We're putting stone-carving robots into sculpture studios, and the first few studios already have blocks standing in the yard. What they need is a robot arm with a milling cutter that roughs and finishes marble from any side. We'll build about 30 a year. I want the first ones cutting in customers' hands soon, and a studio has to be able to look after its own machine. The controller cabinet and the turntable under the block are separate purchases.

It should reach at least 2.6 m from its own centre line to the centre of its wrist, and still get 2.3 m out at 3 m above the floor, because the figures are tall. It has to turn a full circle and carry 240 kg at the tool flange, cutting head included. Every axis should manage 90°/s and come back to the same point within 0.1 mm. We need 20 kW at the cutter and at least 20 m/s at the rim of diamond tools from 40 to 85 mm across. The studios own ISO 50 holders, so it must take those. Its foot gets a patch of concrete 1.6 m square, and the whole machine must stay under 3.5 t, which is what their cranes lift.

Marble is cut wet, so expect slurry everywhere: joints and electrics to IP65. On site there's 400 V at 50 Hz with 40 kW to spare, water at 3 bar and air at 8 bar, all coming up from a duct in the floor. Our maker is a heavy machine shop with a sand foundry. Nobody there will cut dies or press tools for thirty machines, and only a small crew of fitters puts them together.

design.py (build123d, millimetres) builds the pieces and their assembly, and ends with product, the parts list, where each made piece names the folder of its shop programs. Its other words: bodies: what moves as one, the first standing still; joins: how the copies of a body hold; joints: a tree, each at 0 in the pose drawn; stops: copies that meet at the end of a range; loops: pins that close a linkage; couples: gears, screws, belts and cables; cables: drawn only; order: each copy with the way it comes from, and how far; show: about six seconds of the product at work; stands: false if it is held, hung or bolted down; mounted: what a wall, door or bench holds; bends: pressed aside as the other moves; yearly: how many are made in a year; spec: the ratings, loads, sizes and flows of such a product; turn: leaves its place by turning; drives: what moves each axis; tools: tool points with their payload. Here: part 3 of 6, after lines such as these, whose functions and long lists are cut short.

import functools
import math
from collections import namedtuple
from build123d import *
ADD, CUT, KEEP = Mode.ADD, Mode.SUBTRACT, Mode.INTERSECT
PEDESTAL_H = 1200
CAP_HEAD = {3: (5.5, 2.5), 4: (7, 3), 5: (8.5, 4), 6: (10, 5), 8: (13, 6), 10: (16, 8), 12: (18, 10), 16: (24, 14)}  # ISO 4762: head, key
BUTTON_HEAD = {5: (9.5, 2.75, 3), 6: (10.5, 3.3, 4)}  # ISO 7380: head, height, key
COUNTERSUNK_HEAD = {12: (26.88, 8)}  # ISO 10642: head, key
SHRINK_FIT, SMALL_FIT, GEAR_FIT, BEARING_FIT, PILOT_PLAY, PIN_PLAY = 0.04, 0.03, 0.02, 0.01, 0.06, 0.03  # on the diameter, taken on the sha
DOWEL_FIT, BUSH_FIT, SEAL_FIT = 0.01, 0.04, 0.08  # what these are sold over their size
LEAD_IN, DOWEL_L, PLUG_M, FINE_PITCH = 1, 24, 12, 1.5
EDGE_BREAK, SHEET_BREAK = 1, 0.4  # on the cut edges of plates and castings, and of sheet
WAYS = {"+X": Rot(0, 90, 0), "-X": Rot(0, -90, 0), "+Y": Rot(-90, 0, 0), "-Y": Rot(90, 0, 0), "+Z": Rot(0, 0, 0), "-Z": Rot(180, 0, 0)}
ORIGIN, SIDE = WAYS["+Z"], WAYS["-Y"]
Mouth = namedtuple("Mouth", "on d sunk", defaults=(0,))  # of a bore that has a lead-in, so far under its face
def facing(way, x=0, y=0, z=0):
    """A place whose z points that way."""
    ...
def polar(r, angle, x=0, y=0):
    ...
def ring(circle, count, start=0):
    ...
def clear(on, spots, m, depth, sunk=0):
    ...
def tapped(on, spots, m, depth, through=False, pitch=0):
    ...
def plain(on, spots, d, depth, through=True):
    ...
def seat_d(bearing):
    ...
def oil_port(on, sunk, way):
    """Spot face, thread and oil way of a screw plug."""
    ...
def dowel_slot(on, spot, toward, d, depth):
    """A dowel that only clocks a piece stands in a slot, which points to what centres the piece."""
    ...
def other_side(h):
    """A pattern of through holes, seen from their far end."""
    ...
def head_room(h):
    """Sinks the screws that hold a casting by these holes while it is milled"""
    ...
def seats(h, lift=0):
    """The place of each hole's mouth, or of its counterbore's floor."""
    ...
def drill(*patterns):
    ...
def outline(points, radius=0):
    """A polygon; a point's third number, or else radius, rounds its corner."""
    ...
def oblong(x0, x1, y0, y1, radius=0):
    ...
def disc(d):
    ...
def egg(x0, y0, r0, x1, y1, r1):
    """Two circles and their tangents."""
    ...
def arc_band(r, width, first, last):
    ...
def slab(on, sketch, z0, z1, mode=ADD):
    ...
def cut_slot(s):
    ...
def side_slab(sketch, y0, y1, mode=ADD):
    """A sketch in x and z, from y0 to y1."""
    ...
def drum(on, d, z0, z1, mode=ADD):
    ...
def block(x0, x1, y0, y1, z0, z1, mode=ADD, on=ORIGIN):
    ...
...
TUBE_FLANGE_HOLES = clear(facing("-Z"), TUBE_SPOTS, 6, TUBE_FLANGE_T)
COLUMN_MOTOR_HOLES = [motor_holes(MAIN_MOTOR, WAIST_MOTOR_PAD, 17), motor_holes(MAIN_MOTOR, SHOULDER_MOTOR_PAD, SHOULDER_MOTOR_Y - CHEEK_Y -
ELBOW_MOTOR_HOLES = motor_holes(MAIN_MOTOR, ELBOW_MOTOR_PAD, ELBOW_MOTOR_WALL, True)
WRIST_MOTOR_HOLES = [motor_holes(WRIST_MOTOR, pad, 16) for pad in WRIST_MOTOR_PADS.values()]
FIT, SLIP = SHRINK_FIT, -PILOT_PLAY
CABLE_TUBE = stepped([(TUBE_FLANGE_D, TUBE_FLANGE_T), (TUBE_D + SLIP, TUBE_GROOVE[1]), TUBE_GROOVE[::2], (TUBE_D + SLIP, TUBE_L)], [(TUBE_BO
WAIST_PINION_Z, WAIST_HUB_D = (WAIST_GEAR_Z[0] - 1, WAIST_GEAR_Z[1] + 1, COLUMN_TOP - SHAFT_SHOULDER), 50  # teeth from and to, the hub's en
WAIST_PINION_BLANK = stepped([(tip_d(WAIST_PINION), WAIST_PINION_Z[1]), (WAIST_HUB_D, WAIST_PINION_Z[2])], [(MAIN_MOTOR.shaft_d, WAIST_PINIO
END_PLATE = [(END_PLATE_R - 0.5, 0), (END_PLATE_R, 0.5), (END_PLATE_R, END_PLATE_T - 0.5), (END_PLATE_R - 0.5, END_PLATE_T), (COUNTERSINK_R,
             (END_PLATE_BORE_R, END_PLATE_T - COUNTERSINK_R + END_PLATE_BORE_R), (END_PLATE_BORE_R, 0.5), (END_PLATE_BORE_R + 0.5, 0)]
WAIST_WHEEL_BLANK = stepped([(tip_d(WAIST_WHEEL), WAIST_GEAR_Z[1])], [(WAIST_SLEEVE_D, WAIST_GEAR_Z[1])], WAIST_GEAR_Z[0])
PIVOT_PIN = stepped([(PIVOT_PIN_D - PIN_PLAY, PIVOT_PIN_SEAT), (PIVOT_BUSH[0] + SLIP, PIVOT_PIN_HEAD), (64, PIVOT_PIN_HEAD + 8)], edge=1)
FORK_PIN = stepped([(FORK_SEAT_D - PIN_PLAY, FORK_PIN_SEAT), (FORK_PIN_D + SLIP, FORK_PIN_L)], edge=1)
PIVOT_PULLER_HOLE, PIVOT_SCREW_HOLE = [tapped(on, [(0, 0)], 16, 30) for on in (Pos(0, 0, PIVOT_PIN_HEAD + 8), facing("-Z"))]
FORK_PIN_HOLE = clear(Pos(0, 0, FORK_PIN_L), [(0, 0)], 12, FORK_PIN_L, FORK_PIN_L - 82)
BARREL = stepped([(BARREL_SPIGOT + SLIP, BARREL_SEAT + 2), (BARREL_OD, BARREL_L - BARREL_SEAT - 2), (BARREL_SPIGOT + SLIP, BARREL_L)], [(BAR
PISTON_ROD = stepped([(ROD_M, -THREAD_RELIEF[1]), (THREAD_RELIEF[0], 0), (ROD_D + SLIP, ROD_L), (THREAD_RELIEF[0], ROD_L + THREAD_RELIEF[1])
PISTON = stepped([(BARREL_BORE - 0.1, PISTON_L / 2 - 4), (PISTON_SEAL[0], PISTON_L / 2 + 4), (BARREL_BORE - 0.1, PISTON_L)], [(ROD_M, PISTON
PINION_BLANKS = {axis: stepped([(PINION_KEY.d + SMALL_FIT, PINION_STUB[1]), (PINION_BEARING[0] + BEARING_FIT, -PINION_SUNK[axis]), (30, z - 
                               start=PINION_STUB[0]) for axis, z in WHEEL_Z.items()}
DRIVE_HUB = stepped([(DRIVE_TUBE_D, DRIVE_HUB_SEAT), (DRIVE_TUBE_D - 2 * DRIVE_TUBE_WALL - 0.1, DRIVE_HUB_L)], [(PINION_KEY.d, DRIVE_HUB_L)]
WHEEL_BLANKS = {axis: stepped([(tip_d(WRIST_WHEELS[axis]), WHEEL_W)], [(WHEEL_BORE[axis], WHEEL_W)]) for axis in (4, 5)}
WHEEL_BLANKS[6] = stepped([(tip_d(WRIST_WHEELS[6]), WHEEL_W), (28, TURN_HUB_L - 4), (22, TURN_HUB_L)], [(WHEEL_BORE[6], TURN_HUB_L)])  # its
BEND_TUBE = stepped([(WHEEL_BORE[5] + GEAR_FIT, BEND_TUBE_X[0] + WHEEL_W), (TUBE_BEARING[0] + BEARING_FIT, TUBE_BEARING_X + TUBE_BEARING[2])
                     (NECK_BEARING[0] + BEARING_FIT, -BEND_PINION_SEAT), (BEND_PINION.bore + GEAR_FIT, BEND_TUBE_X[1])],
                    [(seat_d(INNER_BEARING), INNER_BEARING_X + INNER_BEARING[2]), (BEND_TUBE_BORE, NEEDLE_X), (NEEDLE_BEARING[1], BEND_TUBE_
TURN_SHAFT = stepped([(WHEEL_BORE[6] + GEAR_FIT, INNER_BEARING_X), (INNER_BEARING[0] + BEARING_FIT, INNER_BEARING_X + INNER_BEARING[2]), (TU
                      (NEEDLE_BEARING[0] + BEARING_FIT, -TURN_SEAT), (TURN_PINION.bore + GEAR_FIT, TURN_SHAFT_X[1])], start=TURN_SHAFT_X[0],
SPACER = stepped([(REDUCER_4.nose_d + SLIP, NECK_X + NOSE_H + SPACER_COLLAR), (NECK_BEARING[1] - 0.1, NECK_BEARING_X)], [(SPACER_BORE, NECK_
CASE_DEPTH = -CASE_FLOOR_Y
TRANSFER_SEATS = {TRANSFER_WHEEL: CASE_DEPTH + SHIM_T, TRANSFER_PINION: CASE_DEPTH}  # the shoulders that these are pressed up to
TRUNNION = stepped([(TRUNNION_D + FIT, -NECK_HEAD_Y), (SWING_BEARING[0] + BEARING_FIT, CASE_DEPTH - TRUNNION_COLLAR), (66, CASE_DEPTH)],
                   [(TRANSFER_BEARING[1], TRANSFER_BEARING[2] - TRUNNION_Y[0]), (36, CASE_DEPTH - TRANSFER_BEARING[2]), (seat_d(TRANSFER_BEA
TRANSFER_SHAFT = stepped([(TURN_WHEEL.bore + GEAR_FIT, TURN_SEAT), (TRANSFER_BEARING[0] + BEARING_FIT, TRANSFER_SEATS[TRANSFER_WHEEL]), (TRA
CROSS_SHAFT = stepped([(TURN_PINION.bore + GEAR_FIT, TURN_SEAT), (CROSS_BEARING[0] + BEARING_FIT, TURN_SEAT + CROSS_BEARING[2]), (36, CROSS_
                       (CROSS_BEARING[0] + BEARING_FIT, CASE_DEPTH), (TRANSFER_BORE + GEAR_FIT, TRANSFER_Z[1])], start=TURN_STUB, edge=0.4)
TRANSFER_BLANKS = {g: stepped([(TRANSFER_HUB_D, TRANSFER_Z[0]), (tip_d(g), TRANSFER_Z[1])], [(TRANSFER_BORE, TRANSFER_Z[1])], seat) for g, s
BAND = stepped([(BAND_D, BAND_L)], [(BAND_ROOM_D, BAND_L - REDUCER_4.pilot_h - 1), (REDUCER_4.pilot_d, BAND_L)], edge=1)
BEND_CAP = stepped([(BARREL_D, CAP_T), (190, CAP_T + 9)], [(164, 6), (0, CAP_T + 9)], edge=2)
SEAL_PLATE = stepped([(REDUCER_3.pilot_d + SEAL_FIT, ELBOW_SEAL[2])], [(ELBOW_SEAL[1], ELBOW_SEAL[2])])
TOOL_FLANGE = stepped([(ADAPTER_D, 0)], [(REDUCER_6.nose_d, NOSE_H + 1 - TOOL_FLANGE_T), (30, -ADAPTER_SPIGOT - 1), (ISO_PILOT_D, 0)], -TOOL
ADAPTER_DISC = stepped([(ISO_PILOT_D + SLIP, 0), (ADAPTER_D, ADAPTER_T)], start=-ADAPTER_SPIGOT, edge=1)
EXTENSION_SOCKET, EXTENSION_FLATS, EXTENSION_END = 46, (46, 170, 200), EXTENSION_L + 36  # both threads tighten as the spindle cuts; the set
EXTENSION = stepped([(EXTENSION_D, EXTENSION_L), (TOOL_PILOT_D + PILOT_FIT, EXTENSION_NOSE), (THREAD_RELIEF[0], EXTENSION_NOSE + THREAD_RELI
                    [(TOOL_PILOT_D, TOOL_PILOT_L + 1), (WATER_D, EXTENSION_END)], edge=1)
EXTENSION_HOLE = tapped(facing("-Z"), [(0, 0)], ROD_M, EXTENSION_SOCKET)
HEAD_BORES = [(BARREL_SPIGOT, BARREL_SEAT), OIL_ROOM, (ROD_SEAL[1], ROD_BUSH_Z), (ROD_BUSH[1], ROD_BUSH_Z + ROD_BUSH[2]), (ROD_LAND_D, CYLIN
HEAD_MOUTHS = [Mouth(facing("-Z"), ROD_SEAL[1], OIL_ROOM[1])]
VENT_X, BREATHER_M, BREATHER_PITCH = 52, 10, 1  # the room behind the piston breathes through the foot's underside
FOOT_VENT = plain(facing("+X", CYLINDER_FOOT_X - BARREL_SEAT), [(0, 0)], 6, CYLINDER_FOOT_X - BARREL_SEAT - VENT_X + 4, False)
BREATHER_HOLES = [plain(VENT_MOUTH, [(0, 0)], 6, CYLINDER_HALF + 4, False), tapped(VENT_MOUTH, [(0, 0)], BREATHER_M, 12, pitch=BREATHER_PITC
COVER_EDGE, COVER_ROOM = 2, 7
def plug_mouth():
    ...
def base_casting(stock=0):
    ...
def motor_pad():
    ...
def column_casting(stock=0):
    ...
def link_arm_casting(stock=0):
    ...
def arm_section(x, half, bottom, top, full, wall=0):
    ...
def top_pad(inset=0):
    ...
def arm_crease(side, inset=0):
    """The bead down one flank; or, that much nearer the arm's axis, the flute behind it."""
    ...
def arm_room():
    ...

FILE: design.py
def forearm_casting(stock=0):
    rim, band = REDUCER_3.flange_d / 2, BAND_D / 2
    with BuildPart() as p:
        loft([arm_section(*row) for row in ARM_ROWS])
        add([arm_crease(side) for side in (1, -1)])
        turned([(band - EDGE_BREAK - 1, 1), (band + 3, 1), (band + 3, -EDGE_BREAK - 3)], ARM_FRONT_FACE, CUT)
        add(faced_pad(facing("-X", ARM_BACK), oblong(*ARM_BACK_PLATE, 26), ARM_BACK_T + 4, stock))
        turned([(0, stock), (rim - EDGE_BREAK - stock, stock), (rim, -EDGE_BREAK), (rim, -42, 10), (118, -95), (0, -95)], ELBOW_FACE)
        add(faced_pad(ELBOW_MOTOR_PAD, motor_pad(), 40, stock))
        low, high = ELBOW_LUG_ANGLES
        side_slab(outline([polar(140, low - 16), polar(214, low - 6), polar(226, 14), polar(200, high + 5), polar(140, high + 9)], 10), ELBOW_FACE_Y + 3, -95)
        for angle in ELBOW_LUG_ANGLES:
            slab(SIDE * Rot(0, 0, angle), oblong(ELBOW_STOP_R - 17, ELBOW_STOP_R + 16, -13, 13, 6), 100, -ELBOW_LUG_Y)
        side_slab(arc_band(ELBOW_STOP_R, 16, low, high), ELBOW_LUG_Y + 2, -100)  # a web that backs both lugs
        slab(ORIGIN, top_pad(), 70, ARM_TOP_PAD)
        if stock:
            drum(ARM_FRONT_FACE, BAND_D - 4, -1, stock)
        add(arm_room(), mode=CUT)
        drum(ELBOW_FACE, REDUCER_3.pilot_d - 2 * stock, stock - ELBOW_SEAT_Z, stock, CUT)
        drum(ELBOW_FACE, ELBOW_WALL_BORE, -ELBOW_WALL_Z[1] - 1, stock, CUT)
        for pad, m, depth in ((ELBOW_MOTOR_PAD, MAIN_MOTOR, 40), *[(pad, WRIST_MOTOR, ARM_BACK_T + 1) for pad in WRIST_MOTOR_PADS.values()]):
            drum(pad, m.pilot_d - 2 * stock, stock - MOTOR_PILOT_H - 1, stock, CUT)
            drum(pad, MOTOR_WAY_D, -depth, stock, CUT)
        for axis, spot in SHAFT_SPOTS.items():
            drum(ARM_FRONT_FACE * Pos(*spot), seat_d(PINION_BEARING) - 2 * stock, stock - PINION_SEAT[axis], stock, CUT)
            drum(ARM_FRONT_FACE * Pos(*spot), PINION_SEAL[1] - 2 * stock, -ARM_FRONT_T - 1, stock, CUT)
    return p.part


def wrist_neck_casting(stock=0):
    along, across = facing("+X"), facing("+Y")
    with BuildPart() as p:
        turned(NECK_TUBE, along)
        turned(stepped([(NECK_FLANGE_D, NECK_X + NECK_FLANGE_T + stock)], start=NECK_X - stock, edge=EDGE_BREAK + stock), along)
        add(faced_pad(NECK_FLANGE_HOLES.on * Pos(0, 0, NECK_COLLAR_H + EDGE_BREAK), disc(NECK_COLLAR_D), NECK_FLANGE_T, 1))
        add(faced_pad(NECK_GAUGE_HOLE.on, egg(15, 0, 13, 0, 0, 10.5), NECK_GAUGE_HOLE.depth, stock))
        drum(BEND_GAUGE, 20, -8, 0)
        drum(across, NECK_HEAD_D - 16, NECK_HEAD_Y - stock, 0)
        turned([(0, NECK_HEAD_Y), (NECK_HEAD_D / 2, NECK_HEAD_Y, 8), (NECK_HEAD_D / 2, NECK_RIM_Y - 8), (NECK_RIM_D / 2, NECK_RIM_Y + 2),
                (NECK_RIM_D / 2, NECK_FACE_Y - EDGE_BREAK), (NECK_RIM_D / 2 - EDGE_BREAK - stock, NECK_FACE_Y + stock), (0, NECK_FACE_Y + stock)], across)
        drum(across, NECK_ROOM_D - 6, TRUNNION_Y[0], NECK_FACE_Y + stock, CUT)
        drum(across, NECK_ROOM_D - 2 * stock, NECK_FACE_Y - NOSE_H - 1 + stock, NECK_FACE_Y + stock, CUT)
        drum(across, TRUNNION_D - 2 * stock, NECK_HEAD_Y - stock, 0, CUT)
        drum(along, NECK_THROAT, NECK_X - stock, 0, CUT)
        drum(along, seat_d(NECK_BEARING) - 2 * stock, NECK_X - stock, -BEND_PINION_SEAT, CUT)
        drum(along, NECK_BORE, NECK_X + NECK_SPIGOT, NECK_SEAT_X, CUT)
        drum(along, REDUCER_4.nose_d - 2 * stock, NECK_X - stock, NECK_X + NECK_SPIGOT, CUT)
    return p.part


def swing_frame_casting(stock=0):
    across, cross, rim = facing("+Y"), facing("+Y", CROSS_X), REDUCER_6.flange_d / 2
    with BuildPart() as bridge:
        side_slab(outline(BRIDGE), -110, 110)
        turned([(0, 60), (rim, 60), (rim, TURN_FACE_X - EDGE_BREAK), (rim - EDGE_BREAK, TURN_FACE_X), (0, TURN_FACE_X)], facing("+X"), KEEP)
        block(60, 162, -120, CASE_Y[1] + 2, -120, 120, CUT)
    with BuildPart() as p:
        add(bridge.part)
        turned([(0, BARREL_Y), (BARREL_D / 2 - 10, BARREL_Y), (BARREL_D / 2, BARREL_Y + 7, 8), (BARREL_D / 2, BEND_FACE_Y - EDGE_BREAK),
                (BARREL_D / 2 - EDGE_BREAK - stock, BEND_FACE_Y + stock), (0, BEND_FACE_Y + stock)], across)
        loft([facing("-Y", 0, y) * egg(0, 0, r0, 116, 0, r1) for y, r0, r1 in ((BARREL_Y + 1, 104, 60), (BARREL_Y + 13, 114, 58), (BEND_FACE_Y - 6, 114, 36))], ruled=True)
        add(faced_pad(SWING_COVER_HOLES.on, egg(*CASE_EGG), CASE_Y[0] - CASE_Y[1], stock))
        if stock:
            drum(TURN_FACE, 2 * (rim - EDGE_BREAK), 0, stock)
        drum(across, NECK_RIM_D + 8, NECK_RIM_Y - 10, BARREL_Y + 1, CUT)
        drum(across, REDUCER_5.body_d - 2 * stock, BARREL_Y - 4, BEND_FACE_Y + stock, CUT)
        side_slab(egg(*CASE_ROOM), CASE_FLOOR_Y, CASE_Y[1] - stock, CUT)
        drum(across, seat_d(SWING_BEARING) - 2 * stock, CASE_FLOOR_Y, CASE_FLOOR_Y + SWING_SEAT - stock, CUT)
        drum(across, SWING_SEAL[1] - 2 * stock, CASE_FLOOR_Y, CASE_Y[0], CUT)
        drum(cross, seat_d(CROSS_BEARING) - 2 * stock, CASE_FLOOR_Y, -TURN_SEAT - stock, CUT)
        drum(cross, CROSS_THROAT - 2 * stock, CASE_FLOOR_Y, -CROSS_THROAT_Y - stock, CUT)
        turned([(0, CROSS_X - 8), (20, CROSS_X - 8), (BEVEL_ROOM_D / 2, CROSS_X + 4), (BEVEL_ROOM_D / 2, TURN_FACE_X), (0, TURN_FACE_X)], facing("+X"), CUT)
        drum(TURN_FACE, REDUCER_6.pilot_d - 2 * stock, stock - REDUCER_6.pilot_h - 1, stock, CUT)
    return p.part


def spindle_bracket_casting(stock=0):
    mitre = Pos(ADAPTER_T + STEM_L) * Rot(0, 90 - STEM_MITRE, 0)
    lean = 1 / math.cos(math.radians(STEM_MITRE))

    def stem(half, radius):
        return oblong(-half, half, -half, half, radius), mitre * oblong(-half * lean, half * lean, -half, half, radius)

    def top(size, z, radius):
        return BRACKET_TOP_FACE * Pos(0, 0, z) * oblong(size[0], size[1], -size[2], size[2], radius)

    with BuildPart() as p:
        foot, knee = stem(STEM_HALF, STEM_R)
        loft([facing("+X", ADAPTER_T - stock) * foot, knee, top(BRACKET_TOP, -8, 8), top(BRACKET_TOP, stock, 8)], ruled=True)
        foot, knee = stem(STEM_HALF - STEM_WALL, 10)
        loft([facing("+X", ADAPTER_T + STEM_FLOOR) * foot, knee, top(BRACKET_MOUTH, -8, 10), top(BRACKET_MOUTH, stock, 10)], ruled=True, mode=CUT)
    return p.part


# ================================================================ made pieces
def octagon(half, radius):
    """The pedestal's plan, offset to that half width."""
    face = PEDESTAL_FACE + (half - PEDESTAL_HALF) * math.tan(math.pi / 8)
    return outline([(half, face), (face, half), (-face, half), (-half, face), (-half, -face), (-face, -half), (face, -half), (half, -face)], radius)


def plate(sketch, thickness, edge):
    """Cut from plate, with the edges of both faces broken."""
    with BuildPart() as p:
        slab(ORIGIN, sketch, 0, thickness)
        chamfer(p.faces().filter_by(Plane.XY).edges(), edge)
    return p.part


def floor_outline():
    return octagon(FLOOR_HALF, 20) - disc(FLOOR_HOLE_D)


def make_floor_plate():
    with BuildPart() as p:
        add(plate(floor_outline(), FLOOR_T, EDGE_BREAK))
        drill(ANCHOR_HOLES)
        lead_in(*[Mouth(at, ANCHOR_HOLES.d) for at in seats(ANCHOR_HOLES)])
    return p.part


def make_pedestal_shell():
    with BuildPart() as p:
        slab(ORIGIN, octagon(PEDESTAL_HALF, SHELL_BEND_R + SHELL_T), FLOOR_T, PEDESTAL_H)
        slab(ORIGIN, octagon(PEDESTAL_HALF - SHELL_T, SHELL_BEND_R), FLOOR_T, PEDESTAL_H, CUT)
        chamfer(p.faces().sort_by(Axis.Z)[-1].edges(), SHEET_BREAK)
        split(bisect_by=Plane.XZ)
        for door in DOORS:
            slab(door, door_outline(0, DOOR_R), -SHELL_T, 0, CUT)
    return p.part


def top_outline():
    return octagon(PEDESTAL_HALF - SHELL_T - TOP_PLAY, SHELL_BEND_R)


def make_top_plate():
    with BuildPart() as p:
        slab(ORIGIN, top_outline(), 0, TOP_T)
        chamfer(p.faces().sort_by(Axis.Z)[-1].edges(), EDGE_BREAK)
        block(-TOP_BOSS_HALF, TOP_BOSS_HALF, -TOP_BOSS_HALF, TOP_BOSS_HALF, TOP_T, TOP_T + TOP_STOCK)
        drum(ORIGIN, COLLAR_D + 2 * TOP_PLAY, 0, TOP_T + TOP_STOCK, CUT)
        drill(*TOP_PLATE_HOLES)
    return p.part


def make_drip_collar():
    with BuildPart() as p:
        drum(ORIGIN, COLLAR_D, 0, COLLAR_L)
        drum(ORIGIN, COLLAR_D - 2 * COLLAR_WALL, 0, COLLAR_L, CUT)
    return p.part


def gusset_outline():
    return outline([(18, 0), (GUSSET_OUT, 0), (GUSSET_OUT, 25), (16, GUSSET_H), (0, GUSSET_H), (0, 18)])


def make_gusset():
    return plate(gusset_outline(), GUSSET_T, EDGE_BREAK)


def door_outline(rim, radius):
    return oblong(-DOOR_W / 2 - rim, DOOR_W / 2 + rim, -DOOR_H / 2 - rim, DOOR_H / 2 + rim, radius)


def frame_outline():
    return door_outline(DOOR_RIM, 10) - door_outline(0, DOOR_R)


def panel_outline():
    return door_outline(DOOR_RIM - PANEL_INSET, 10)


def make_door_frame():
    with BuildPart() as p:
        add(plate(frame_outline(), DOOR_FRAME_T, EDGE_BREAK))
        drill(FRAME_HOLES)
    return p.part


def make_panel_gasket():
    with BuildPart() as p:
        slab(ORIGIN, panel_outline(), 0, GASKET_T)
        slab(ORIGIN, door_outline(8, DOOR_R), 0, GASKET_T, CUT)
        drill(clear(Pos(0, 0, GASKET_T), PANEL_SPOTS, 6, GASKET_T))
    return p.part


def make_service_panel():
    with BuildPart() as p:
        add(plate(panel_outline(), PANEL_T, SHEET_BREAK))
        drill(PANEL_HOLES)
    return p.part


def make_gauge_panel():
    with BuildPart() as p:
        add(make_service_panel())
        drill(plain(Pos(0, 0, PANEL_T), GAUGE_SPOTS, GAUGE_D, PANEL_T))
    return p.part


def make_equipment_shelf():
    reach = PEDESTAL_HALF - SHELL_T
    with BuildPart() as p:
        slab(ORIGIN, outline([(x, y * reach) for x, y in ((-240, -1), (240, -1), (SHELF_W / 2, -0.8), (SHELF_W / 2, 0.8), (240, 1), (-240, 1), (-SHELF_W / 2, 0.8), (-SHELF_W / 2, -0.8))]), 0, SHELF_T)
        drill(SHELF_HOLES, SHELF_EARTH_HOLE)
    return p.part

def make_base():
    with BuildPart() as p:
        add(base_casting())
        drill(FOOT_HOLES, FOOT_PIN_HOLES, BASE_CARRIER_HOLES, BASE_TUBE_HOLES, BASE_EARTH_HOLE, PLUG_PLATE_HOLES, BASE_CLOCK_HOLE, BASE_NOTCH, *STOP_BAR_HOLES)
        lead_in(*BASE_MOUTHS, *[Mouth(at, FOOT_PIN_D) for at in seats(other_side(FOOT_PIN_HOLES))])
    return p.part


def slider_outline():
    """In y and z, about the bar."""
    half = [(SLIDER_HALF, -SLIDER_HALF, 2), (SLIDER_HALF, SLIDER_HALF, 2), (FINGER_HALF, SLIDER_HALF, 10), (FINGER_HALF, FINGER_TOP - STOP_Z, 2)]
    return outline([(-z, y, r) for y, z, r in half] + [(-z, -y, r) for y, z, r in half[::-1]])


def make_stop_slider():
    with BuildPart() as p:
        slab(facing("+X"), slider_outline(), -STOP_HALF_X, STOP_HALF_X)
        drill(SLIDER_HOLE)
    return p.part


def make_stop_cam():
    rim = REDUCER_1.flange_d / 2
    half = [(CAM_R, CAM_HALF, 4), (rim + 16, CAM_HALF, 10), (*polar(rim, 12), 60), (*polar(rim + 2, 28), 6), polar(rim - 50, 28)]
    with BuildPart() as p:
        slab(ORIGIN, outline([*half, *[(q[0], -q[1], *q[2:]) for q in half[::-1]]]), 0, STOP_PLATE_T)
        drum(ORIGIN, REDUCER_1.body_d + 3, 0, STOP_PLATE_T, CUT)
        drill(CAM_HOLES, CAM_GAUGE_HOLE)
    return p.part


def make_rear_stop():
    tip = 19 - BUFFER_LUG_Z
    with BuildPart() as p:
        slab(REAR_STOP_TURN, outline([(170, REAR_STOP_EDGE), (tip, REAR_STOP_EDGE, 4), (tip, REAR_STOP_EDGE + 26, 20), (*polar(270, 48), 60), (*polar(250, 80), 60), (*polar(230, 98), 6), polar(170, 98)]), 0, STOP_PLATE_T)
        drum(ORIGIN, REDUCER_2.body_d + 4, 0, STOP_PLATE_T, CUT)
        drill(REAR_STOP_HOLES, REAR_BUFFER_HOLE)
    return p.part


def make_waist_grommet():
    with BuildPart() as p:
        drum(ORIGIN, GROMMET_D + GROMMET_SQUEEZE, 0, GROMMET_T)
        drill(*[plain(Pos(0, 0, GROMMET_T), [(x, y)], d, GROMMET_T) for x, y, d in RISERS.values()])
    return p.part


def make_connector_plate():
    with BuildPart() as p:
        slab(ORIGIN, oblong(-119, 119, -69, 69, 10), 0, PLUG_PLATE_T)
        for s in (MOTOR_SOCKET, DATA_SOCKET):
            slab(Pos(0, s.y), oblong(-s.half - 1, s.half + 1, -SOCKET_HALF - 1, SOCKET_HALF + 1, 4), 0, PLUG_PLATE_T, CUT)
        drill(PLUG_PLATE_CLEAR, SOCKET_HOLES)
    return p.part


def make_connector_gasket():
    with BuildPart() as p:
        slab(ORIGIN, oblong(-119, 119, -69, 69, 10), 0, GASKET_T)
        slab(ORIGIN, plug_mouth(), 0, GASKET_T, CUT)
        drill(clear(Pos(0, 0, GASKET_T), PLUG_SPOTS, 6, GASKET_T))
    return p.part


def revolved(profile, *holes, gear=None, teeth=None):
    """A turned piece with its holes, and with teeth between two heights."""
    with BuildPart() as p:
        turned(profile)
        drill(*holes)
        if gear:
            slab(ORIGIN, tooth_gaps(gear), *(teeth or (min(z for _, z in profile), max(z for _, z in profile))), CUT)
    return p.part


def keyway(key, bore, z0, z1):
    block(0, bore / 2 + key.hub_depth, -key.w / 2, key.w / 2, z0, z1, CUT)


def keyed_hub(profile, key, gear=None, teeth=None):
    """A gear or hub with a keyway right through."""
    radii, heights = zip(*profile)
    with BuildPart() as p:
        add(revolved(profile, gear=gear, teeth=teeth))
        keyway(key, 2 * min(radii), min(heights), max(heights))
    return p.part


def key_outline(key, z):
    """A round-ended key along the shaft, seen from +x."""
    with BuildSketch() as s:
        with Locations((-z, 0)):
            SlotOverall(key.length, key.w)
    return s.sketch


def key_floor(k):
    return k.d / 2 - k.key.shaft_depth


def keyed_shaft(profile, keys, gear=None, teeth=None):
    with BuildPart() as p:
        add(revolved(profile, gear=gear, teeth=teeth))
        for k in keys:
            slab(facing("+X"), key_outline(k.key, k.z), key_floor(k), k.d, CUT)
    return p.part


def make_cable_tube():
    return revolved(CABLE_TUBE, TUBE_FLANGE_HOLES)


def make_column():
    with BuildPart() as p:
        add(column_casting())
        drill(COLUMN_WAIST_HOLES, COLUMN_SHOULDER_HOLES, *COLUMN_MOTOR_HOLES, TRAY_PAD_HOLES, BOX_PAD_HOLES, COLUMN_OIL_HOLE, COLUMN_CLAMP_HOLES)
        drill(*map(head_room, (COLUMN_CLAMP_HOLES, COLUMN_MOTOR_HOLES[1], other_side(COLUMN_MOTOR_HOLES[1]))), *COLUMN_CLOCK_HOLES)
        lead_in(*COLUMN_MOUTHS)
    return p.part


def make_waist_pinion():
    return keyed_hub(WAIST_PINION_BLANK, MAIN_MOTOR.key, WAIST_PINION, WAIST_PINION_Z[:2])


def make_pinion_end_plate():
    return revolved(END_PLATE)


def make_centre_gear():
    return keyed_hub(WAIST_WHEEL_BLANK, WAIST_KEY, WAIST_WHEEL)


def make_link_arm():
    with BuildPart() as p:
        add(link_arm_casting())
        drill(LINK_HUB_HOLES, LINK_HEAD_HOLES, HUB_LID_HOLES, HEAD_LID_HOLES, *LINK_HOLDER_HOLES, SHOULDER_BUFFER_HOLE, ELBOW_BUFFER_HOLE, LINK_EARTH_HOLE)
        drill(FORK_SCREW_HOLE, *LINK_CLOCK_HOLES, *LINK_GAUGE_HOLES)
        lead_in(*LINK_MOUTHS)
    return p.part


def lid(d, holes):
    with BuildPart() as p:
        add(plate(disc(d), LID_T, SHEET_BREAK))
        drill(clear(Pos(0, 0, LID_T), holes.spots, 5, LID_T))
    return p.part


def make_shoulder_lid():
    return lid(HUB_LID_D, HUB_LID_HOLES)


def make_elbow_lid():
    return lid(LINK_LID_D, HEAD_LID_HOLES)


def cylinder_foot_outline():
    return outline([(-CYLINDER_HALF, -CYLINDER_HALF, CYLINDER_HALF - 1), (CYLINDER_FOOT_X, -CYLINDER_HALF), (CYLINDER_FOOT_X, CYLINDER_HALF), (-CYLINDER_HALF, CYLINDER_HALF, CYLINDER_HALF - 1)])


def make_cylinder_foot():
    with BuildPart() as p:
        side_slab(cylinder_foot_outline(), -CYLINDER_HALF, CYLINDER_HALF)
        drum(SIDE, PIVOT_BUSH[1], -CYLINDER_HALF, CYLINDER_HALF, CUT)
        drum(facing("+X", CYLINDER_FOOT_X), BARREL_SPIGOT, -BARREL_SEAT, 0, CUT)
        drill(FOOT_TIE_HOLES, FOOT_VENT, *BREATHER_HOLES)
    return p.part


def cylinder_head_outline():
    c, w, arm = CYLINDER_HALF, PORT_HALF, PORT_ARM
    return outline([(-c, c), (c, c), (c + 22, w), (arm, w), (arm, -w), (c + 22, -w), (w, -c - 22), (w, -arm), (-w, -arm), (-w, -c - 22), (-c, -c)], 10)


def seal_groove(on, inner, outer, depth):
    turned([(inner / 2, 0), (outer / 2, 0), (outer / 2, depth), (inner / 2, depth)], on, CUT)


def make_cylinder_head():
    with BuildPart() as p:
        slab(ORIGIN, cylinder_head_outline(), 0, CYLINDER_HEAD_T)
        for d, depth in HEAD_BORES:
            drum(ORIGIN, d, 0, depth, CUT)
        drum(Pos(0, 0, CYLINDER_HEAD_T), ROD_WIPER[1], -ROD_WIPER[2], 0, CUT)
        seal_groove(Pos(0, 0, BARREL_SEAT), *BARREL_GROOVE)
        lead_in(*HEAD_MOUTHS)
        drill(HEAD_TIE_HOLES, *HEAD_PORTS, *HEAD_GALLERIES[0], *HEAD_GALLERIES[1])
    return p.part


def make_cylinder_barrel():
    return revolved(BARREL)


def make_piston_rod():
    return revolved(PISTON_ROD)


def make_piston():
    with BuildPart() as p:
        turned(PISTON)
        seal_groove(facing("-Z", z=PISTON_L), *PISTON_GROOVE)
    return p.part


def rod_eye_outline():
    return outline([(-EYE_SHANK, -22), (-34, -EYE_R, 30), (EYE_R, -EYE_R, EYE_R - 1), (EYE_R, EYE_R, EYE_R - 1), (-34, EYE_R, 30), (-EYE_SHANK, 22)])


def make_rod_eye():
    with BuildPart() as p:
        side_slab(rod_eye_outline(), -EYE_HALF, EYE_HALF)
        drum(SIDE, EYE_BUSH[1], -EYE_HALF, EYE_HALF, CUT)
        drill(EYE_ROD_HOLE)
    return p.part


def make_pivot_pin():
    return revolved(PIVOT_PIN, PIVOT_PULLER_HOLE, PIVOT_SCREW_HOLE)


def make_fork_pin():
    return revolved(FORK_PIN, FORK_PIN_HOLE)


def make_forearm():
    with BuildPart() as p:
        add(forearm_casting())
        drill(ARM_ELBOW_HOLES, ARM_BAND_HOLES, ARM_PIN_HOLES, ELBOW_MOTOR_HOLES, head_room(ELBOW_MOTOR_HOLES), *WRIST_MOTOR_HOLES, *ARM_TOP_HOLES, ARM_CLIP_HOLE, ARM_CLOCK_HOLE, ARM_NOTCH)
        drum(PINION_GROOVE, PINION_RING.groove, 0, PINION_RING.slot, CUT)
        lead_in(*ARM_MOUTHS)
    return p.part


def make_seal_plate():
    return revolved(SEAL_PLATE)


def make_drive_shaft():
    with BuildPart() as p:
        drum(ORIGIN, DRIVE_TUBE_D, 0, DRIVE_TUBE_L)
        drum(ORIGIN, DRIVE_TUBE_D - 2 * DRIVE_TUBE_WALL, 0, DRIVE_TUBE_L, CUT)
    return p.part


def make_shaft_hub():
    return keyed_hub(DRIVE_HUB, HUB_KEYWAY)


def pinion_shaft(axis):
    return keyed_shaft(PINION_BLANKS[axis], [PINION_KEY], WRIST_PINIONS[axis], (WHEEL_Z[axis] - 1, WHEEL_Z[axis] + WHEEL_W + 1))


def make_roll_pinion():
    return pinion_shaft(4)


def make_bend_pinion():
    return pinion_shaft(5)


def make_turn_pinion():
    return pinion_shaft(6)


def make_roll_wheel():
    return keyed_hub(WHEEL_BLANKS[4], WHEEL_KEYS[4], WRIST_WHEELS[4])


def make_bend_wheel():
    return keyed_hub(WHEEL_BLANKS[5], WHEEL_KEYS[5], WRIST_WHEELS[5])


def make_turn_wheel():
    return keyed_hub(WHEEL_BLANKS[6], WHEEL_KEYS[6], WRIST_WHEELS[6], (0, WHEEL_W))


def make_wrist_housing():
    with BuildPart() as p:
        turned(BAND)
        for axis, spot in SHAFT_SPOTS.items():
            drum(Pos(*spot), BAND_POCKET_D[axis], 0, BAND_L, CUT)
        drill(BAND_HOLES, BAND_PIN_HOLE, BAND_CLOCK_HOLE, *BAND_OIL_HOLES[0], *BAND_OIL_HOLES[1])
        cut_slot(BAND_PIN_SLOT)
    return p.part


def make_bend_tube():
    with BuildPart() as p:
        add(keyed_shaft(BEND_TUBE, BEND_TUBE_KEYS))
        drum(ORIGIN, INNER_RING.groove, INNER_BEARING_X - INNER_RING.slot, INNER_BEARING_X, CUT)
    return p.part


def make_bearing_spacer():
    return revolved(SPACER)


def make_turn_shaft():
    return keyed_shaft(TURN_SHAFT, TURN_SHAFT_KEYS)


def make_wrist_neck():
    with BuildPart() as p:
        add(wrist_neck_casting())
        drill(NECK_FLANGE_HOLES, NECK_RIM_HOLES, *NECK_CLOCK_HOLES, NECK_GAUGE_HOLE, NECK_NOTCH)
        lead_in(*NECK_MOUTHS)
    return p.part


def make_swing_frame():
    with BuildPart() as p:
        add(swing_frame_casting())
        drill(SWING_BEND_HOLES, SWING_TURN_HOLES, SWING_COVER_HOLES, *SWING_CLOCK_HOLES, SWING_GAUGE_HOLE, *BEND_BUFFER_HOLES, *SWING_OIL_HOLES[0], *SWING_OIL_HOLES[1])
        lead_in(*SWING_MOUTHS)
        for on, (seat, *_) in zip(SWING_OIL_FACES, SWING_OIL_HOLES):  # the plugs' seats are flared
            turned([(0, FLARE_FROM), (seat.d / 2 - 1, FLARE_FROM), (seat.d / 2 + seat.depth, seat.depth + FLARE_FROM + 1), (0, seat.depth + FLARE_FROM + 1)], on, CUT)
        drum(facing("-Y", CROSS_X), CROSS_RING.groove, CROSS_RING_Z, CROSS_RING_Z + CROSS_RING.slot, CUT)
    return p.part


def make_trunnion():
    return revolved(TRUNNION)


def make_transfer_shaft():
    return keyed_shaft(TRANSFER_SHAFT, TRANSFER_SHAFT_KEYS)


def make_cross_shaft():
    return keyed_shaft(CROSS_SHAFT, CROSS_SHAFT_KEYS)


def make_transfer_wheel():
    return keyed_hub(TRANSFER_BLANKS[TRANSFER_WHEEL], TRANSFER_KEY.key, TRANSFER_WHEEL, TRANSFER_Z)


def make_transfer_pinion():
    return keyed_hub(TRANSFER_BLANKS[TRANSFER_PINION], TRANSFER_KEY.key, TRANSFER_PINION, TRANSFER_Z)


def make_gear_cover():
    with BuildPart() as p:
        slab(ORIGIN, egg(*CASE_EGG), 0, COVER_T)
        chamfer(p.faces().sort_by(Axis.Z)[-1].edges(), COVER_EDGE)
        slab(ORIGIN, egg(*CASE_ROOM), 0, COVER_ROOM, CUT)
        drill(COVER_HOLES, COVER_GAUGE_HOLE)
    return p.part


def make_reducer_cap():
    with BuildPart() as p:
        turned(BEND_CAP)
        seal_groove(ORIGIN, *CAP_GROOVE)
        drill(CAP_HOLES)
    return p.part


def make_tool_flange():
    return revolved(TOOL_FLANGE, FLANGE_CARRIER_HOLES, FLANGE_ISO_HOLES, FLANGE_PIN_HOLE, FLANGE_CLOCK_HOLE, FLANGE_GAUGE_HOLE)

def make_adapter_disc():
    with BuildPart() as p:
        turned(ADAPTER_DISC)
        drill(ADAPTER_ISO_HOLES, *ADAPTER_HOLES, ADAPTER_GAUGE_HOLE)
        cut_slot(ADAPTER_PIN_SLOT)
    return p.part


def make_spindle_bracket():
    with BuildPart() as p:
        add(spindle_bracket_casting())
        drill(BRACKET_TOP_HOLES, BRACKET_FOOT_HOLES, BRACKET_PIN_HOLE, BRACKET_TOP_PINS)
        cut_slot(BRACKET_PIN_SLOT)
    return p.part


def make_clamp_plate():
    with BuildPart() as p:
        slab(ORIGIN, oblong(-CLAMP_PLATE_HALF, CLAMP_PLATE_HALF, -CLAMP_PLATE_HALF, CLAMP_PLATE_HALF, 8), 0, CLAMP_PLATE_T)
        drill(CLAMP_PLATE_HOLES)
    return p.part


def bed_outline():
    return oblong(BED_BACK, -FRONT_T, -BED_HALF, BED_HALF)


def bed_notch(side):
    """Room for a hose fitting of the lower nozzles."""
    x, y = BED_NOTCH
    return oblong(x, 12 - FRONT_T, *sorted((side * y, side * (BED_HALF + 12))), 10)


def make_spindle_bed():
    with BuildPart() as p:
        slab(ORIGIN, bed_outline(), -BOX_HALF, BED_T - BOX_HALF)
        for side in (1, -1):
            slab(BED_HOLES.on, bed_notch(side), -BED_NOTCH_DEEP, 0, CUT)
        drill(BED_HOLES, BED_SADDLE_HOLES, *BED_END_HOLES, *BED_SIDE_HOLES, BED_PIN_HOLE, BED_FRONT_PINS)
        cut_slot(BED_PIN_SLOT)
    return p.part


def front_outline():
    return oblong(-BOX_HALF, BOX_HALF, -BOX_HALF, BOX_HALF, HOOD_BEND_R + BOX_COVER_T)


def make_front_plate():
    with BuildPart() as p:
        slab(SPINDLE_AXIS, front_outline(), HOOD_LAP - FRONT_T, 0)
        slab(SPINDLE_AXIS, rear_outline(), -FRONT_T, HOOD_LAP - FRONT_T)
        drum(SPINDLE_AXIS, SPINDLE_D, -FRONT_T, 0, CUT)
        drill(FRONT_BED_HOLES, FRONT_SPINDLE_HOLES, FRONT_NOZZLE_HOLES, FRONT_PIN_HOLE, *FRONT_EDGE_HOLES)
        cut_slot(FRONT_PIN_SLOT)
        lead_in(Mouth(SPINDLE_AXIS, SPINDLE_D))
    return p.part


def saddle_outline():
    r, (lug, top) = SADDLE_R, SADDLE_LUG
    half = [(BOX_HALF - BED_T, SADDLE_FOOT), (45, r, 60), (-50, r, 60), (-90, lug, 10), (-top, lug, 2)]
    return outline([*half, *[(p[0], -p[1], *p[2:]) for p in half[::-1]]])


def make_spindle_saddle():
    on = SPINDLE_AXIS * Pos(0, 0, SADDLE_X)
    with BuildPart() as p:
        slab(on, saddle_outline(), -SADDLE_T / 2, SADDLE_T / 2)
        drum(on, SPINDLE_D, -SADDLE_T / 2, SADDLE_T / 2, CUT)
        cut_slot(SADDLE_SLOT)
        drill(SADDLE_HOLES, *SADDLE_BOLT_HOLES)
        lead_in(Mouth(SADDLE_FACE, SPINDLE_D))
    return p.part


def rear_outline():
    return oblong(-BED_HALF, BOX_HALF, -BED_HALF, BED_HALF, HOOD_BEND_R + 1)


def make_rear_plate():
    with BuildPart() as p:
        slab(REAR_FACE, rear_outline(), -BED_T, 0)
        drum(REAR_FACE, CONDUIT_D + 2, -BED_T, 0, CUT)
        drill(REAR_BED_HOLES, REAR_SOCKET_HOLES, *REAR_EDGE_HOLES)
    return p.part


def make_spindle_hood():
    with BuildPart() as p:
        for half, radius, mode in ((BOX_HALF, HOOD_BEND_R + BOX_COVER_T, ADD), (BED_HALF, HOOD_BEND_R, CUT)):
            slab(SPINDLE_AXIS, outline([(BOX_HALF, -half), (BOX_HALF, half), (-half, half, radius), (-half, -half, radius)]), -BOX_L, HOOD_LAP - FRONT_T, mode)
        chamfer(p.faces().filter_by(Plane.YZ).edges() + p.faces().group_by(Axis.Z)[0].edges().filter_by(Axis.X), SHEET_BREAK)
        block(-BOX_L, 0, 0, BOX_HALF, -BOX_HALF, HOOD_SEAM_Z, CUT)
        drill(*HOOD_HOLES)
    return p.part


def hood_side_outline():
    return oblong(-BOX_L, HOOD_LAP - FRONT_T, -HOOD_SEAM_Z, BOX_HALF)


def make_hood_side():
    with BuildPart() as p:
        slab(ORIGIN, hood_side_outline(), 0, BOX_COVER_T)
        chamfer(p.faces().filter_by(Plane.XY).edges().sort_by(Axis.Y)[2:], SHEET_BREAK)  # all but the seam
        drill(*[h._replace(on=HOOD_SIDE.inverse() * h.on) for h in HOOD_HOLES])
    return p.part


def make_tool_extension():
    flats, z0, z1 = EXTENSION_FLATS
    with BuildPart() as p:
        add(revolved(EXTENSION, EXTENSION_HOLE))
        for side in (1, -1):
            block(side * flats / 2, side * EXTENSION_D, -EXTENSION_D, EXTENSION_D, z0, z1, CUT)
    return p.part


def tray_outline():
    return outline(TRAY, 12)


def make_cable_tray():
    with BuildPart() as p:
        add(Pos(0, 0, TRAY_Z) * plate(tray_outline(), TRAY_T, EDGE_BREAK))
        drill(TRAY_HOLES, *TRAY_HOLDER_HOLES)
    return p.part


def make_post_foot():
    with BuildPart() as p:
        slab(ORIGIN, oblong(-POST_FOOT_HALF, POST_FOOT_HALF, -POST_FOOT_HALF, POST_FOOT_HALF, 10), 0, POST_FOOT_T)
        drill(POST_FOOT_HOLES)
    return p.part


def make_balancer_post():
    top = POST_RISE + POST_BEND_R
    with BuildPart() as p:
        with BuildLine(Plane.XZ) as path:
            FilletPolyline((0, 0), (0, top), (POST_BEND_R + POST_REACH, top), radius=POST_BEND_R)
        with BuildSketch():
            Circle(POST_D / 2)
            Circle(POST_D / 2 - POST_WALL, mode=CUT)
        sweep(path=path.line)
    return p.part


def casket_outline(inset=0, radius=6):
    x, y = CASKET_HALF
    return oblong(inset - x, x - inset, inset - y, y - inset, radius)


def casket_ears():
    return oblong(-CASKET_EAR, CASKET_EAR, -CASKET_HALF[1], CASKET_HALF[1], 6)


def casket_room():
    """The floor of the box, between the four bosses for the board."""
    x, y = (half - CASKET_WALL for half in CASKET_HALF)
    bx, by = (v - 5 for v in BOARD_SPOTS[-1])
    quarter = [(x, by), (bx, by), (bx, y)]
    return outline([*quarter, *[(-u, v) for u, v in quarter[::-1]], *[(-u, -v) for u, v in quarter], *[(u, -v) for u, v in quarter[::-1]]], 4.5)


def make_converter_box():
    with BuildPart() as p:
        slab(ORIGIN, casket_ears(), 0, CASKET_EAR_T)
        slab(ORIGIN, casket_outline(), 0, CASKET_H)
        slab(ORIGIN, casket_outline(CASKET_WALL, 7), BOARD_Z, CASKET_H, CUT)
        slab(ORIGIN, casket_room(), CASKET_FLOOR, BOARD_Z, CUT)
        drill(CASKET_EAR_HOLES, *CASKET_TOP_HOLES, *GLAND_HOLES)
    return p.part


def make_converter_gasket():
    with BuildPart() as p:
        slab(ORIGIN, casket_outline(), 0, GASKET_T)
        slab(ORIGIN, casket_outline(CASKET_WALL, 7), 0, GASKET_T, CUT)
        drill(clear(Pos(0, 0, GASKET_T), CASKET_LID_SPOTS, 4, GASKET_T))
    return p.part


def make_converter_lid():
    with BuildPart() as p:
        slab(ORIGIN, casket_outline(), 0, LID_T)
        drill(CASKET_LID_HOLES)
    return p.part


def make_converter_board():
    with BuildPart() as p:
        slab(ORIGIN, oblong(-BOARD_HALF[0], BOARD_HALF[0], -BOARD_HALF[1], BOARD_HALF[1]), 0, BOARD_T)
        drill(plain(Pos(0, 0, BOARD_T), BOARD_SPOTS, 3.2, BOARD_T))
    return p.part


# ================================================================ bought pieces, modelled simply
def rings(*steps, bore=0, start=0, edge=0.5):
    return revolved(stepped(steps, [(bore, steps[-1][1])] if bore else (), start, edge))


@functools.cache
def make_screw(standard, m, length):
    with BuildPart() as p:
        shank = [(0, -length), (m / 2 - 0.5, -length), (m / 2, 0.5 - length), (m / 2, 0)]
        if standard == "ISO4017":
            turned([*shank, (0, 0)])
            slab(ORIGIN, hexagon(1.5 * m), 0, 0.625 * m)
        elif standard == "ISO10642":
            head, key = COUNTERSUNK_HEAD[m]
            turned([*shank[:-1], (m / 2, (m - head) / 2), (head / 2, 0), (0, 0)])
            slab(ORIGIN, hexagon(key), -0.4 * m, 0, CUT)
        else:
            head, high, key = BUTTON_HEAD[m] if standard == "ISO7380" else (CAP_HEAD[m][0], m, CAP_HEAD[m][1])
            crown = [(head / 2, 0.2 * high), (0.4 * head, 0.65 * high), (0.25 * head, high)] if standard == "ISO7380" else [(head / 2, 0.9 * m), (head / 2 - 0.1 * m, m)]
            turned([*shank, (head / 2, 0), *crown, (0, high)])
            slab(ORIGIN, hexagon(key), 0.45 * high, high, CUT)
    return p.part


def make_nut():
    with BuildPart() as p:
        slab(ORIGIN, hexagon(16), 0, 8.4)
        drum(ORIGIN, 10, 0, 8.4, CUT)
    return p.part


def make_pin(d, length):
    return rings((d + DOWEL_FIT, length), edge=d / 10)


def make_diamond_pin():
    """The half that stands in the robot's foot is relieved along x."""
    with BuildPart() as p:
        add(rings((FOOT_PIN_D + SMALL_FIT, FOOT_PIN_L / 2), (FOOT_PIN_D - DOWEL_FIT, FOOT_PIN_L), edge=2))
        for side in (1, -1):
            slab(ORIGIN, outline([(side * x, y) for x, y in ((1.5, 10), (9, 0), (1.5, -10), (12, -10), (12, 10))]), FOOT_PIN_L / 2 + 1, FOOT_PIN_L, CUT)
    return p.part


def make_gauge_cartridge(length):
    """From the face that has its notch; the sprung pin is drawn back, and the cap is on."""
    return revolved([(0, 1.5), (2, 3.5), (2, 5), (PLUG_M / 2 - 0.5, 5), (PLUG_M / 2, 5.5), (PLUG_M / 2, length), (7, length), (7, length + 10, 2), (0, length + 10)])


def make_shim(b):
    return rings((b.shim, b.back + SHIM_T), bore=b.bore + 0.1, start=b.back, edge=0.1)


def make_transfer_shim():
    return rings((TRANSFER_HUB_D, TRANSFER_SEATS[TRANSFER_WHEEL]), bore=TRANSFER_BEARING[0] + 0.1, start=CASE_DEPTH, edge=0.1)


def make_sleeve(bore, outside, width):
    return rings((outside, width), bore=bore, edge=0.3)


def make_bush(bore, outside, width):
    return make_sleeve(bore, outside + BUSH_FIT, width)


def make_shaft_ring(s):
    r, aside = s.groove / 2, s.gap / 2 + s.eye
    with BuildPart() as p:
        with BuildSketch() as flat:
            with Locations((0, 0.2 * s.wide)):
                Circle(r + 0.8 * s.wide)  # it thins toward its lugs
            with Locations((-aside, -0.6 * r), (aside, -0.6 * r)):
                Rectangle(2 * s.eye, r + s.lug, align=(Align.CENTER, Align.MAX))
            Circle(r + s.lug, mode=KEEP)
            Circle(r, mode=CUT)
            Rectangle(s.gap, r + 2 * s.lug, align=(Align.CENTER, Align.MAX), mode=CUT)
            fillet(flat.vertices(), 0.15 * s.wide)
            down = math.sqrt((r + s.lug - s.eye) ** 2 - aside ** 2)
            with Locations((-aside, -down), (aside, -down)):
                Circle(s.eye / 2, mode=CUT)  # for the pliers
        extrude(amount=s.thick)
    return p.part


def make_stop_bar():
    floor, outer = BAR_RING.groove / 2, BAR_RING_Y + BAR_RING.slot
    with BuildPart() as p:
        add(rings((STOP_BAR_D + DOWEL_FIT, STOP_BAR_L / 2), start=-STOP_BAR_L / 2))
        for end in (ORIGIN, facing("-Z")):
            turned([(floor, BAR_RING_Y), (STOP_BAR_D, BAR_RING_Y), (STOP_BAR_D, outer), (floor, outer)], end, CUT)
    return p.part


def make_snap_ring(s):
    with BuildPart() as p:
        drum(ORIGIN, s.groove, 0, s.thick)
        drum(ORIGIN, s.groove - 2 * s.wide, 0, s.thick, CUT)
        block(-3, 3, -s.groove, 0, 0, s.thick, CUT)
    return p.part


@functools.cache
def make_bearing_ring(size, inner):
    bore, outside, width = size
    gap, back = (0, bore / 2) if inner else (0.05, outside / 2)
    r, rib = bore / 2 + 0.16 * (outside - bore) + gap, 0.04 * (outside - bore)
    edge = 0.3 if inner else -0.3
    return revolved([(back, 0.3), (back + edge, 0), (r, 0), (r, 0.4 * width - gap), (r + rib, 0.4 * width - gap), (r + rib, 0.6 * width + gap), (r, 0.6 * width + gap), (r, width), (back + edge, width), (back, width - 0.3)])


def make_lip_seal(bore, outside, width):
    r, out = bore / 2 - 0.15, (outside + SEAL_FIT) / 2
    return revolved([(r + 1, 0), (out, 0), (out, width), (out - 1.5, width), (out - 1.5, 2), (r + 2, 2), (r + 2, width - 1), (r, width - 1), (r, width - 3)])


def make_u_cup(bore, outside, width):
    """Its lips point to +z, and are drawn free: they press 0.4 into each wall."""
    r, out = bore / 2, outside / 2
    middle, lip = (r + out) / 2, 0.82 * width
    return revolved([(r + 0.3, 0), (out - 0.3, 0), (out, 0.3), (out, 0.4 * width), (out + 0.4, lip), (out - 0.6, width), (middle + 1, width), (middle, 0.55 * width),
                     (middle - 1, width), (r + 0.6, width), (r - 0.4, lip), (r, 0.4 * width), (r, 0.3)])


def make_o_ring(bore, cord):
    with BuildPart() as p:
        Torus((bore + cord) / 2, cord / 2)
    return p.part


def make_key(key):
    with BuildPart() as p:
        slab(facing("+X"), key_outline(key, 0), 0, key.h)
    return p.part


def make_oil_plug():
    with BuildPart() as p:
        turned(stepped([(PLUG_M, 0), (17, 3)], start=-12))
        slab(ORIGIN, hexagon(6), -4, 3, CUT)
    return p.part


def make_breather():
    with BuildPart() as p:
        turned(stepped([(BREATHER_M, 0), (11, 8)], start=-8))
        slab(ORIGIN, hexagon(13), 0, 5)
        drum(ORIGIN, 6, -8, 6, CUT)
    return p.part


def make_earth_lug():
    d, start, end = LUG_BARREL
    barrel = facing("+X", 0, 0, d / 2)
    with BuildPart() as p:
        slab(ORIGIN, outline([(-5.5, -5.5, 5), (5.5, -5.5), (start + 1, -d / 3), (start + 1, d / 3), (5.5, 5.5), (-5.5, 5.5, 5)]), 0, LUG_T)
        drum(barrel, d, start, end)
        drum(barrel, 4.8, start + 1, end, CUT)
        drum(ORIGIN, 6.4, 0, LUG_T, CUT)
    return p.part


def make_harness_clip():
    loop = facing("+Y", -CLIP_REACH, 0, CLIP_D / 2 + CLIP_T)
    with BuildPart() as p:
        slab(ORIGIN, outline([(-CLIP_REACH, -CLIP_W / 2), (10, -CLIP_W / 2, 8), (10, CLIP_W / 2, 8), (-CLIP_REACH, CLIP_W / 2)]), 0, CLIP_T)
        drum(loop, CLIP_D + 2 * CLIP_T, -CLIP_W / 2, CLIP_W / 2)
        drum(loop, CLIP_D - 0.2, -CLIP_W / 2, CLIP_W / 2, CUT)
        drum(ORIGIN, 8.4, 0, CLIP_T, CUT)
    return p.part


def make_buffer(d, high):
    return revolved([(0, -13), (4, -13), (4, 0), (d / 2, 0), (d / 2, high, d / 8), (0, high)])


def motor_zones(m):
    """Where stator, brake and resolver begin and end behind the flange."""
    back = -m.length
    return (back + 82, -m.flange - 14), (back + 42, back + 72), (back + 8, back + 28)


def motor_plugs(m):
    """Power and resolver plugs, on the motor's +x side."""
    return [facing("+X", m.size / 2 + 24, side * m.size / 7, 68 - m.length) for side in (1, -1)]


@functools.cache
def make_motor_housing(m):
    half, corner = m.size / 2, m.circle / 2 - CAP_HEAD[m.screw][0] / 2 - 2
    stator, brake, resolver = motor_zones(m)
    with BuildPart() as p:
        slab(ORIGIN, oblong(-half, half, -half, half, m.size / 12), -m.flange, 0)
        for z0, z1, inset in ((brake[0] - 6, brake[1] + 8, 0), (brake[1] + 8, brake[1] + 11, 2), (brake[1] + 11, -m.flange, 0)):
            flat, cut = half - 1 - inset, (corner - inset) * math.sqrt(2) - half + 1 + inset
            slab(ORIGIN, outline([(flat, cut), (cut, flat), (-cut, flat), (-flat, cut), (-flat, -cut), (-cut, -flat), (cut, -flat), (flat, -cut)]), z0, z1)
        turned([(0, -m.length), (0.36 * m.size, -m.length, 10), (0.4 * m.size, brake[0]), (0, brake[0])])
        turned(stepped([(m.pilot_d + SLIP, MOTOR_PILOT_H)]))
        for plug in motor_plugs(m):
            turned(stepped([(27, -16), (22, -12), (26, 0)], start=-30), plug)
        drum(ORIGIN, m.shaft_d + 6.1, resolver[0] - 2, MOTOR_PILOT_H, CUT)
        for (z0, z1), share in ((stator, 0.84), (brake, 0.7), (resolver, 0.5)):
            drum(ORIGIN, share * m.size, z0, z1, CUT)
        drill(clear(Pos(0, 0, 0), ring(m.circle, 4, 45), m.screw, m.flange))
    return p.part


@functools.cache
def make_motor_inside(m, k):
    """0: the wound stator, 1: the spring-applied brake, 2: the resolver."""
    z0, z1 = motor_zones(m)[k]
    return rings(((0.84, 0.7, 0.5)[k] * m.size, z1), bore=(0.54 * m.size + 1.6, m.shaft_d + 7, m.shaft_d + 7)[k], start=z0)


@functools.cache
def make_motor_rotor(m):
    stator, _, resolver = motor_zones(m)
    with BuildPart() as p:
        turned(stepped([(m.shaft_d + 6, stator[0] + 0.3), (0.54 * m.size, stator[1] - 0.3), (m.shaft_d + 6, SHAFT_SHOULDER), (m.shaft_d, m.shaft_l)], start=resolver[0]))
        slab(facing("+X"), key_outline(m.key, m.shaft_l - m.key.length / 2 - 2), 0, m.shaft_d / 2 + m.key.h - m.key.shaft_depth)
        drill(centre_hole(m))
    return p.part


# each reducer's input: outside steps, where it starts, its bore, and the collar that its bearings hold (diameter, from, to)
# The wrist reducers' inputs run right through their carriers, in the units' own seals, and stand on the anvil while their wheels are pressed on
INPUTS = {1: ([(WAIST_SLEEVE_D + FIT, COLUMN_Z - WAIST_GEAR_Z[0]), (140, 45)], COLUMN_Z - WAIST_GEAR_Z[1], 106, (152, 20, 30)),
          2: ([(56, 10), (36, 100)], -48, 0, (46, 60, 70)),
          3: ([(54, -205), (32, -ELBOW_WALL_Z[1] - 2), (ELBOW_SEAL[0], -16), (32, 45)], -264, 0, (42, 10, 20)),
          4: ([(WHEEL_BORE[4] + FIT, WHEEL_Z[4] + WHEEL_W - BAND_L), (90, 48), (SPACER_BORE - 2, REDUCER_4.out_h + NOSE_H)], WHEEL_Z[4] - BAND_L, 58, (98, 15, 25)),
          5: ([(30, BEND_FACE_Y - BEND_WHEEL_SEAT), (BEND_WHEEL.bore + GEAR_FIT, BEND_FACE_Y - 30)], 2 - REDUCER_5.pilot_h, 0, (38, 10, 20)),
          6: ([(TURN_WHEEL.bore + GEAR_FIT, CROSS_X + TURN_SEAT - TURN_FACE_X), (22, REDUCER_6.out_h + NOSE_H)], CROSS_X + TURN_STUB - TURN_FACE_X, 0, (30, -8, 2))}
INPUT_KEYS = {1: Keyed(WAIST_KEY, WAIST_SLEEVE_D, COLUMN_Z - sum(WAIST_GEAR_Z) / 2), 4: Keyed(WHEEL_KEYS[4], WHEEL_BORE[4], WHEEL_Z[4] + WHEEL_W / 2 - BAND_L),
              5: bevel_key(BEND_WHEEL, BEND_FACE_Y, -1), 6: bevel_key(TURN_WHEEL, CROSS_X - TURN_FACE_X)}
CARRIER_THREADS = {n: tapped(Pos(0, 0, r.out_h), r.out_ring, r.out_screw, 2 * r.out_screw) for n, r in REDUCERS.items() if n != 5}
BEND_CARRIER_HOLES = clear(facing("-Z", z=2 - REDUCER_5.pilot_h), REDUCER_5.out_ring, 10, REDUCER_5.out_h + REDUCER_5.pilot_h - 2, 24)


def main_bearing(r, gap):
    """The rib by which the case holds the carrier."""
    drum(ORIGIN, r.core_d + 12 + 2 * gap, r.body_h / 4 - gap, 0.6 * r.body_h + gap, CUT if gap else ADD)


def clock_slot(pin):
    cut_slot(dowel_slot(pin * WAYS["-Z"], (0, 0), (1, 0), CLOCK_D, CLOCK_L - CLOCK_IN + 1))


def case_ports(n):
    return [oil_port(on, 6, math.hypot(on.position.X, on.position.Y) - REDUCERS[n].core_d / 2) for on in CASE_PORTS.get(n, ())]


def make_reducer_case(n):
    r = REDUCERS[n]
    steps = [(r.flange_d, 0), (r.body_d + SLIP, r.body_h)] if n == 5 else [(r.pilot_d + SLIP, 0), (r.flange_d, r.flange_t), (r.body_d, r.body_h)]
    with BuildPart() as p:
        turned(stepped(steps, [(r.core_d + 2 * RUNNING_GAP, r.body_h)], -r.pilot_h, 1))
        main_bearing(r, 0.05)
        drill(clear(Pos(0, 0, 0 if n == 5 else r.flange_t), r.case_ring, r.case_screw, r.flange_t), *[h for port in case_ports(n) for h in port], *[CASE_NOTCHES[k] for k in CASE_NOTCHES if k == n])
        clock_slot(CASE_PINS[n])
        if n == 1:
            scallop = outline([(-r.flange_t - 1, -17), (-r.flange_t - 1, 17), (-32, 17, 14), (-32, -17, 14)])
            add([Rot(0, 0, 360 * k / len(r.case_ring)) * Solid.extrude((facing("+X", r.body_d / 2 + 10) * scallop).face(), (30, 0, 0)) for k in range(len(r.case_ring))], mode=CUT)
    return p.part


def make_reducer_carrier(n):
    r, (steps, start, bore, collar) = REDUCERS[n], INPUTS[n]
    band = [(r.core_d, r.body_h + 2), (r.out_d, r.out_h)] if r.out_d > r.core_d else [(r.core_d, r.out_h)]
    with BuildPart() as p:
        turned(stepped([*band, (r.nose_d + SLIP, r.out_h + NOSE_H)], start=2 - r.pilot_h, edge=1))
        main_bearing(r, 0)
        for d, end in steps:
            drum(ORIGIN, d + 0.1, start - 1, end + 1, CUT)
            start = end + 1
        drum(ORIGIN, collar[0] + 0.1, collar[1] - 0.05, collar[2] + 0.05, CUT)
        if bore:
            drum(ORIGIN, bore + 2, 0, r.out_h + NOSE_H, CUT)
        drill(CARRIER_THREADS.get(n, BEND_CARRIER_HOLES))
        clock_slot(CARRIER_PINS[n])
    return p.part
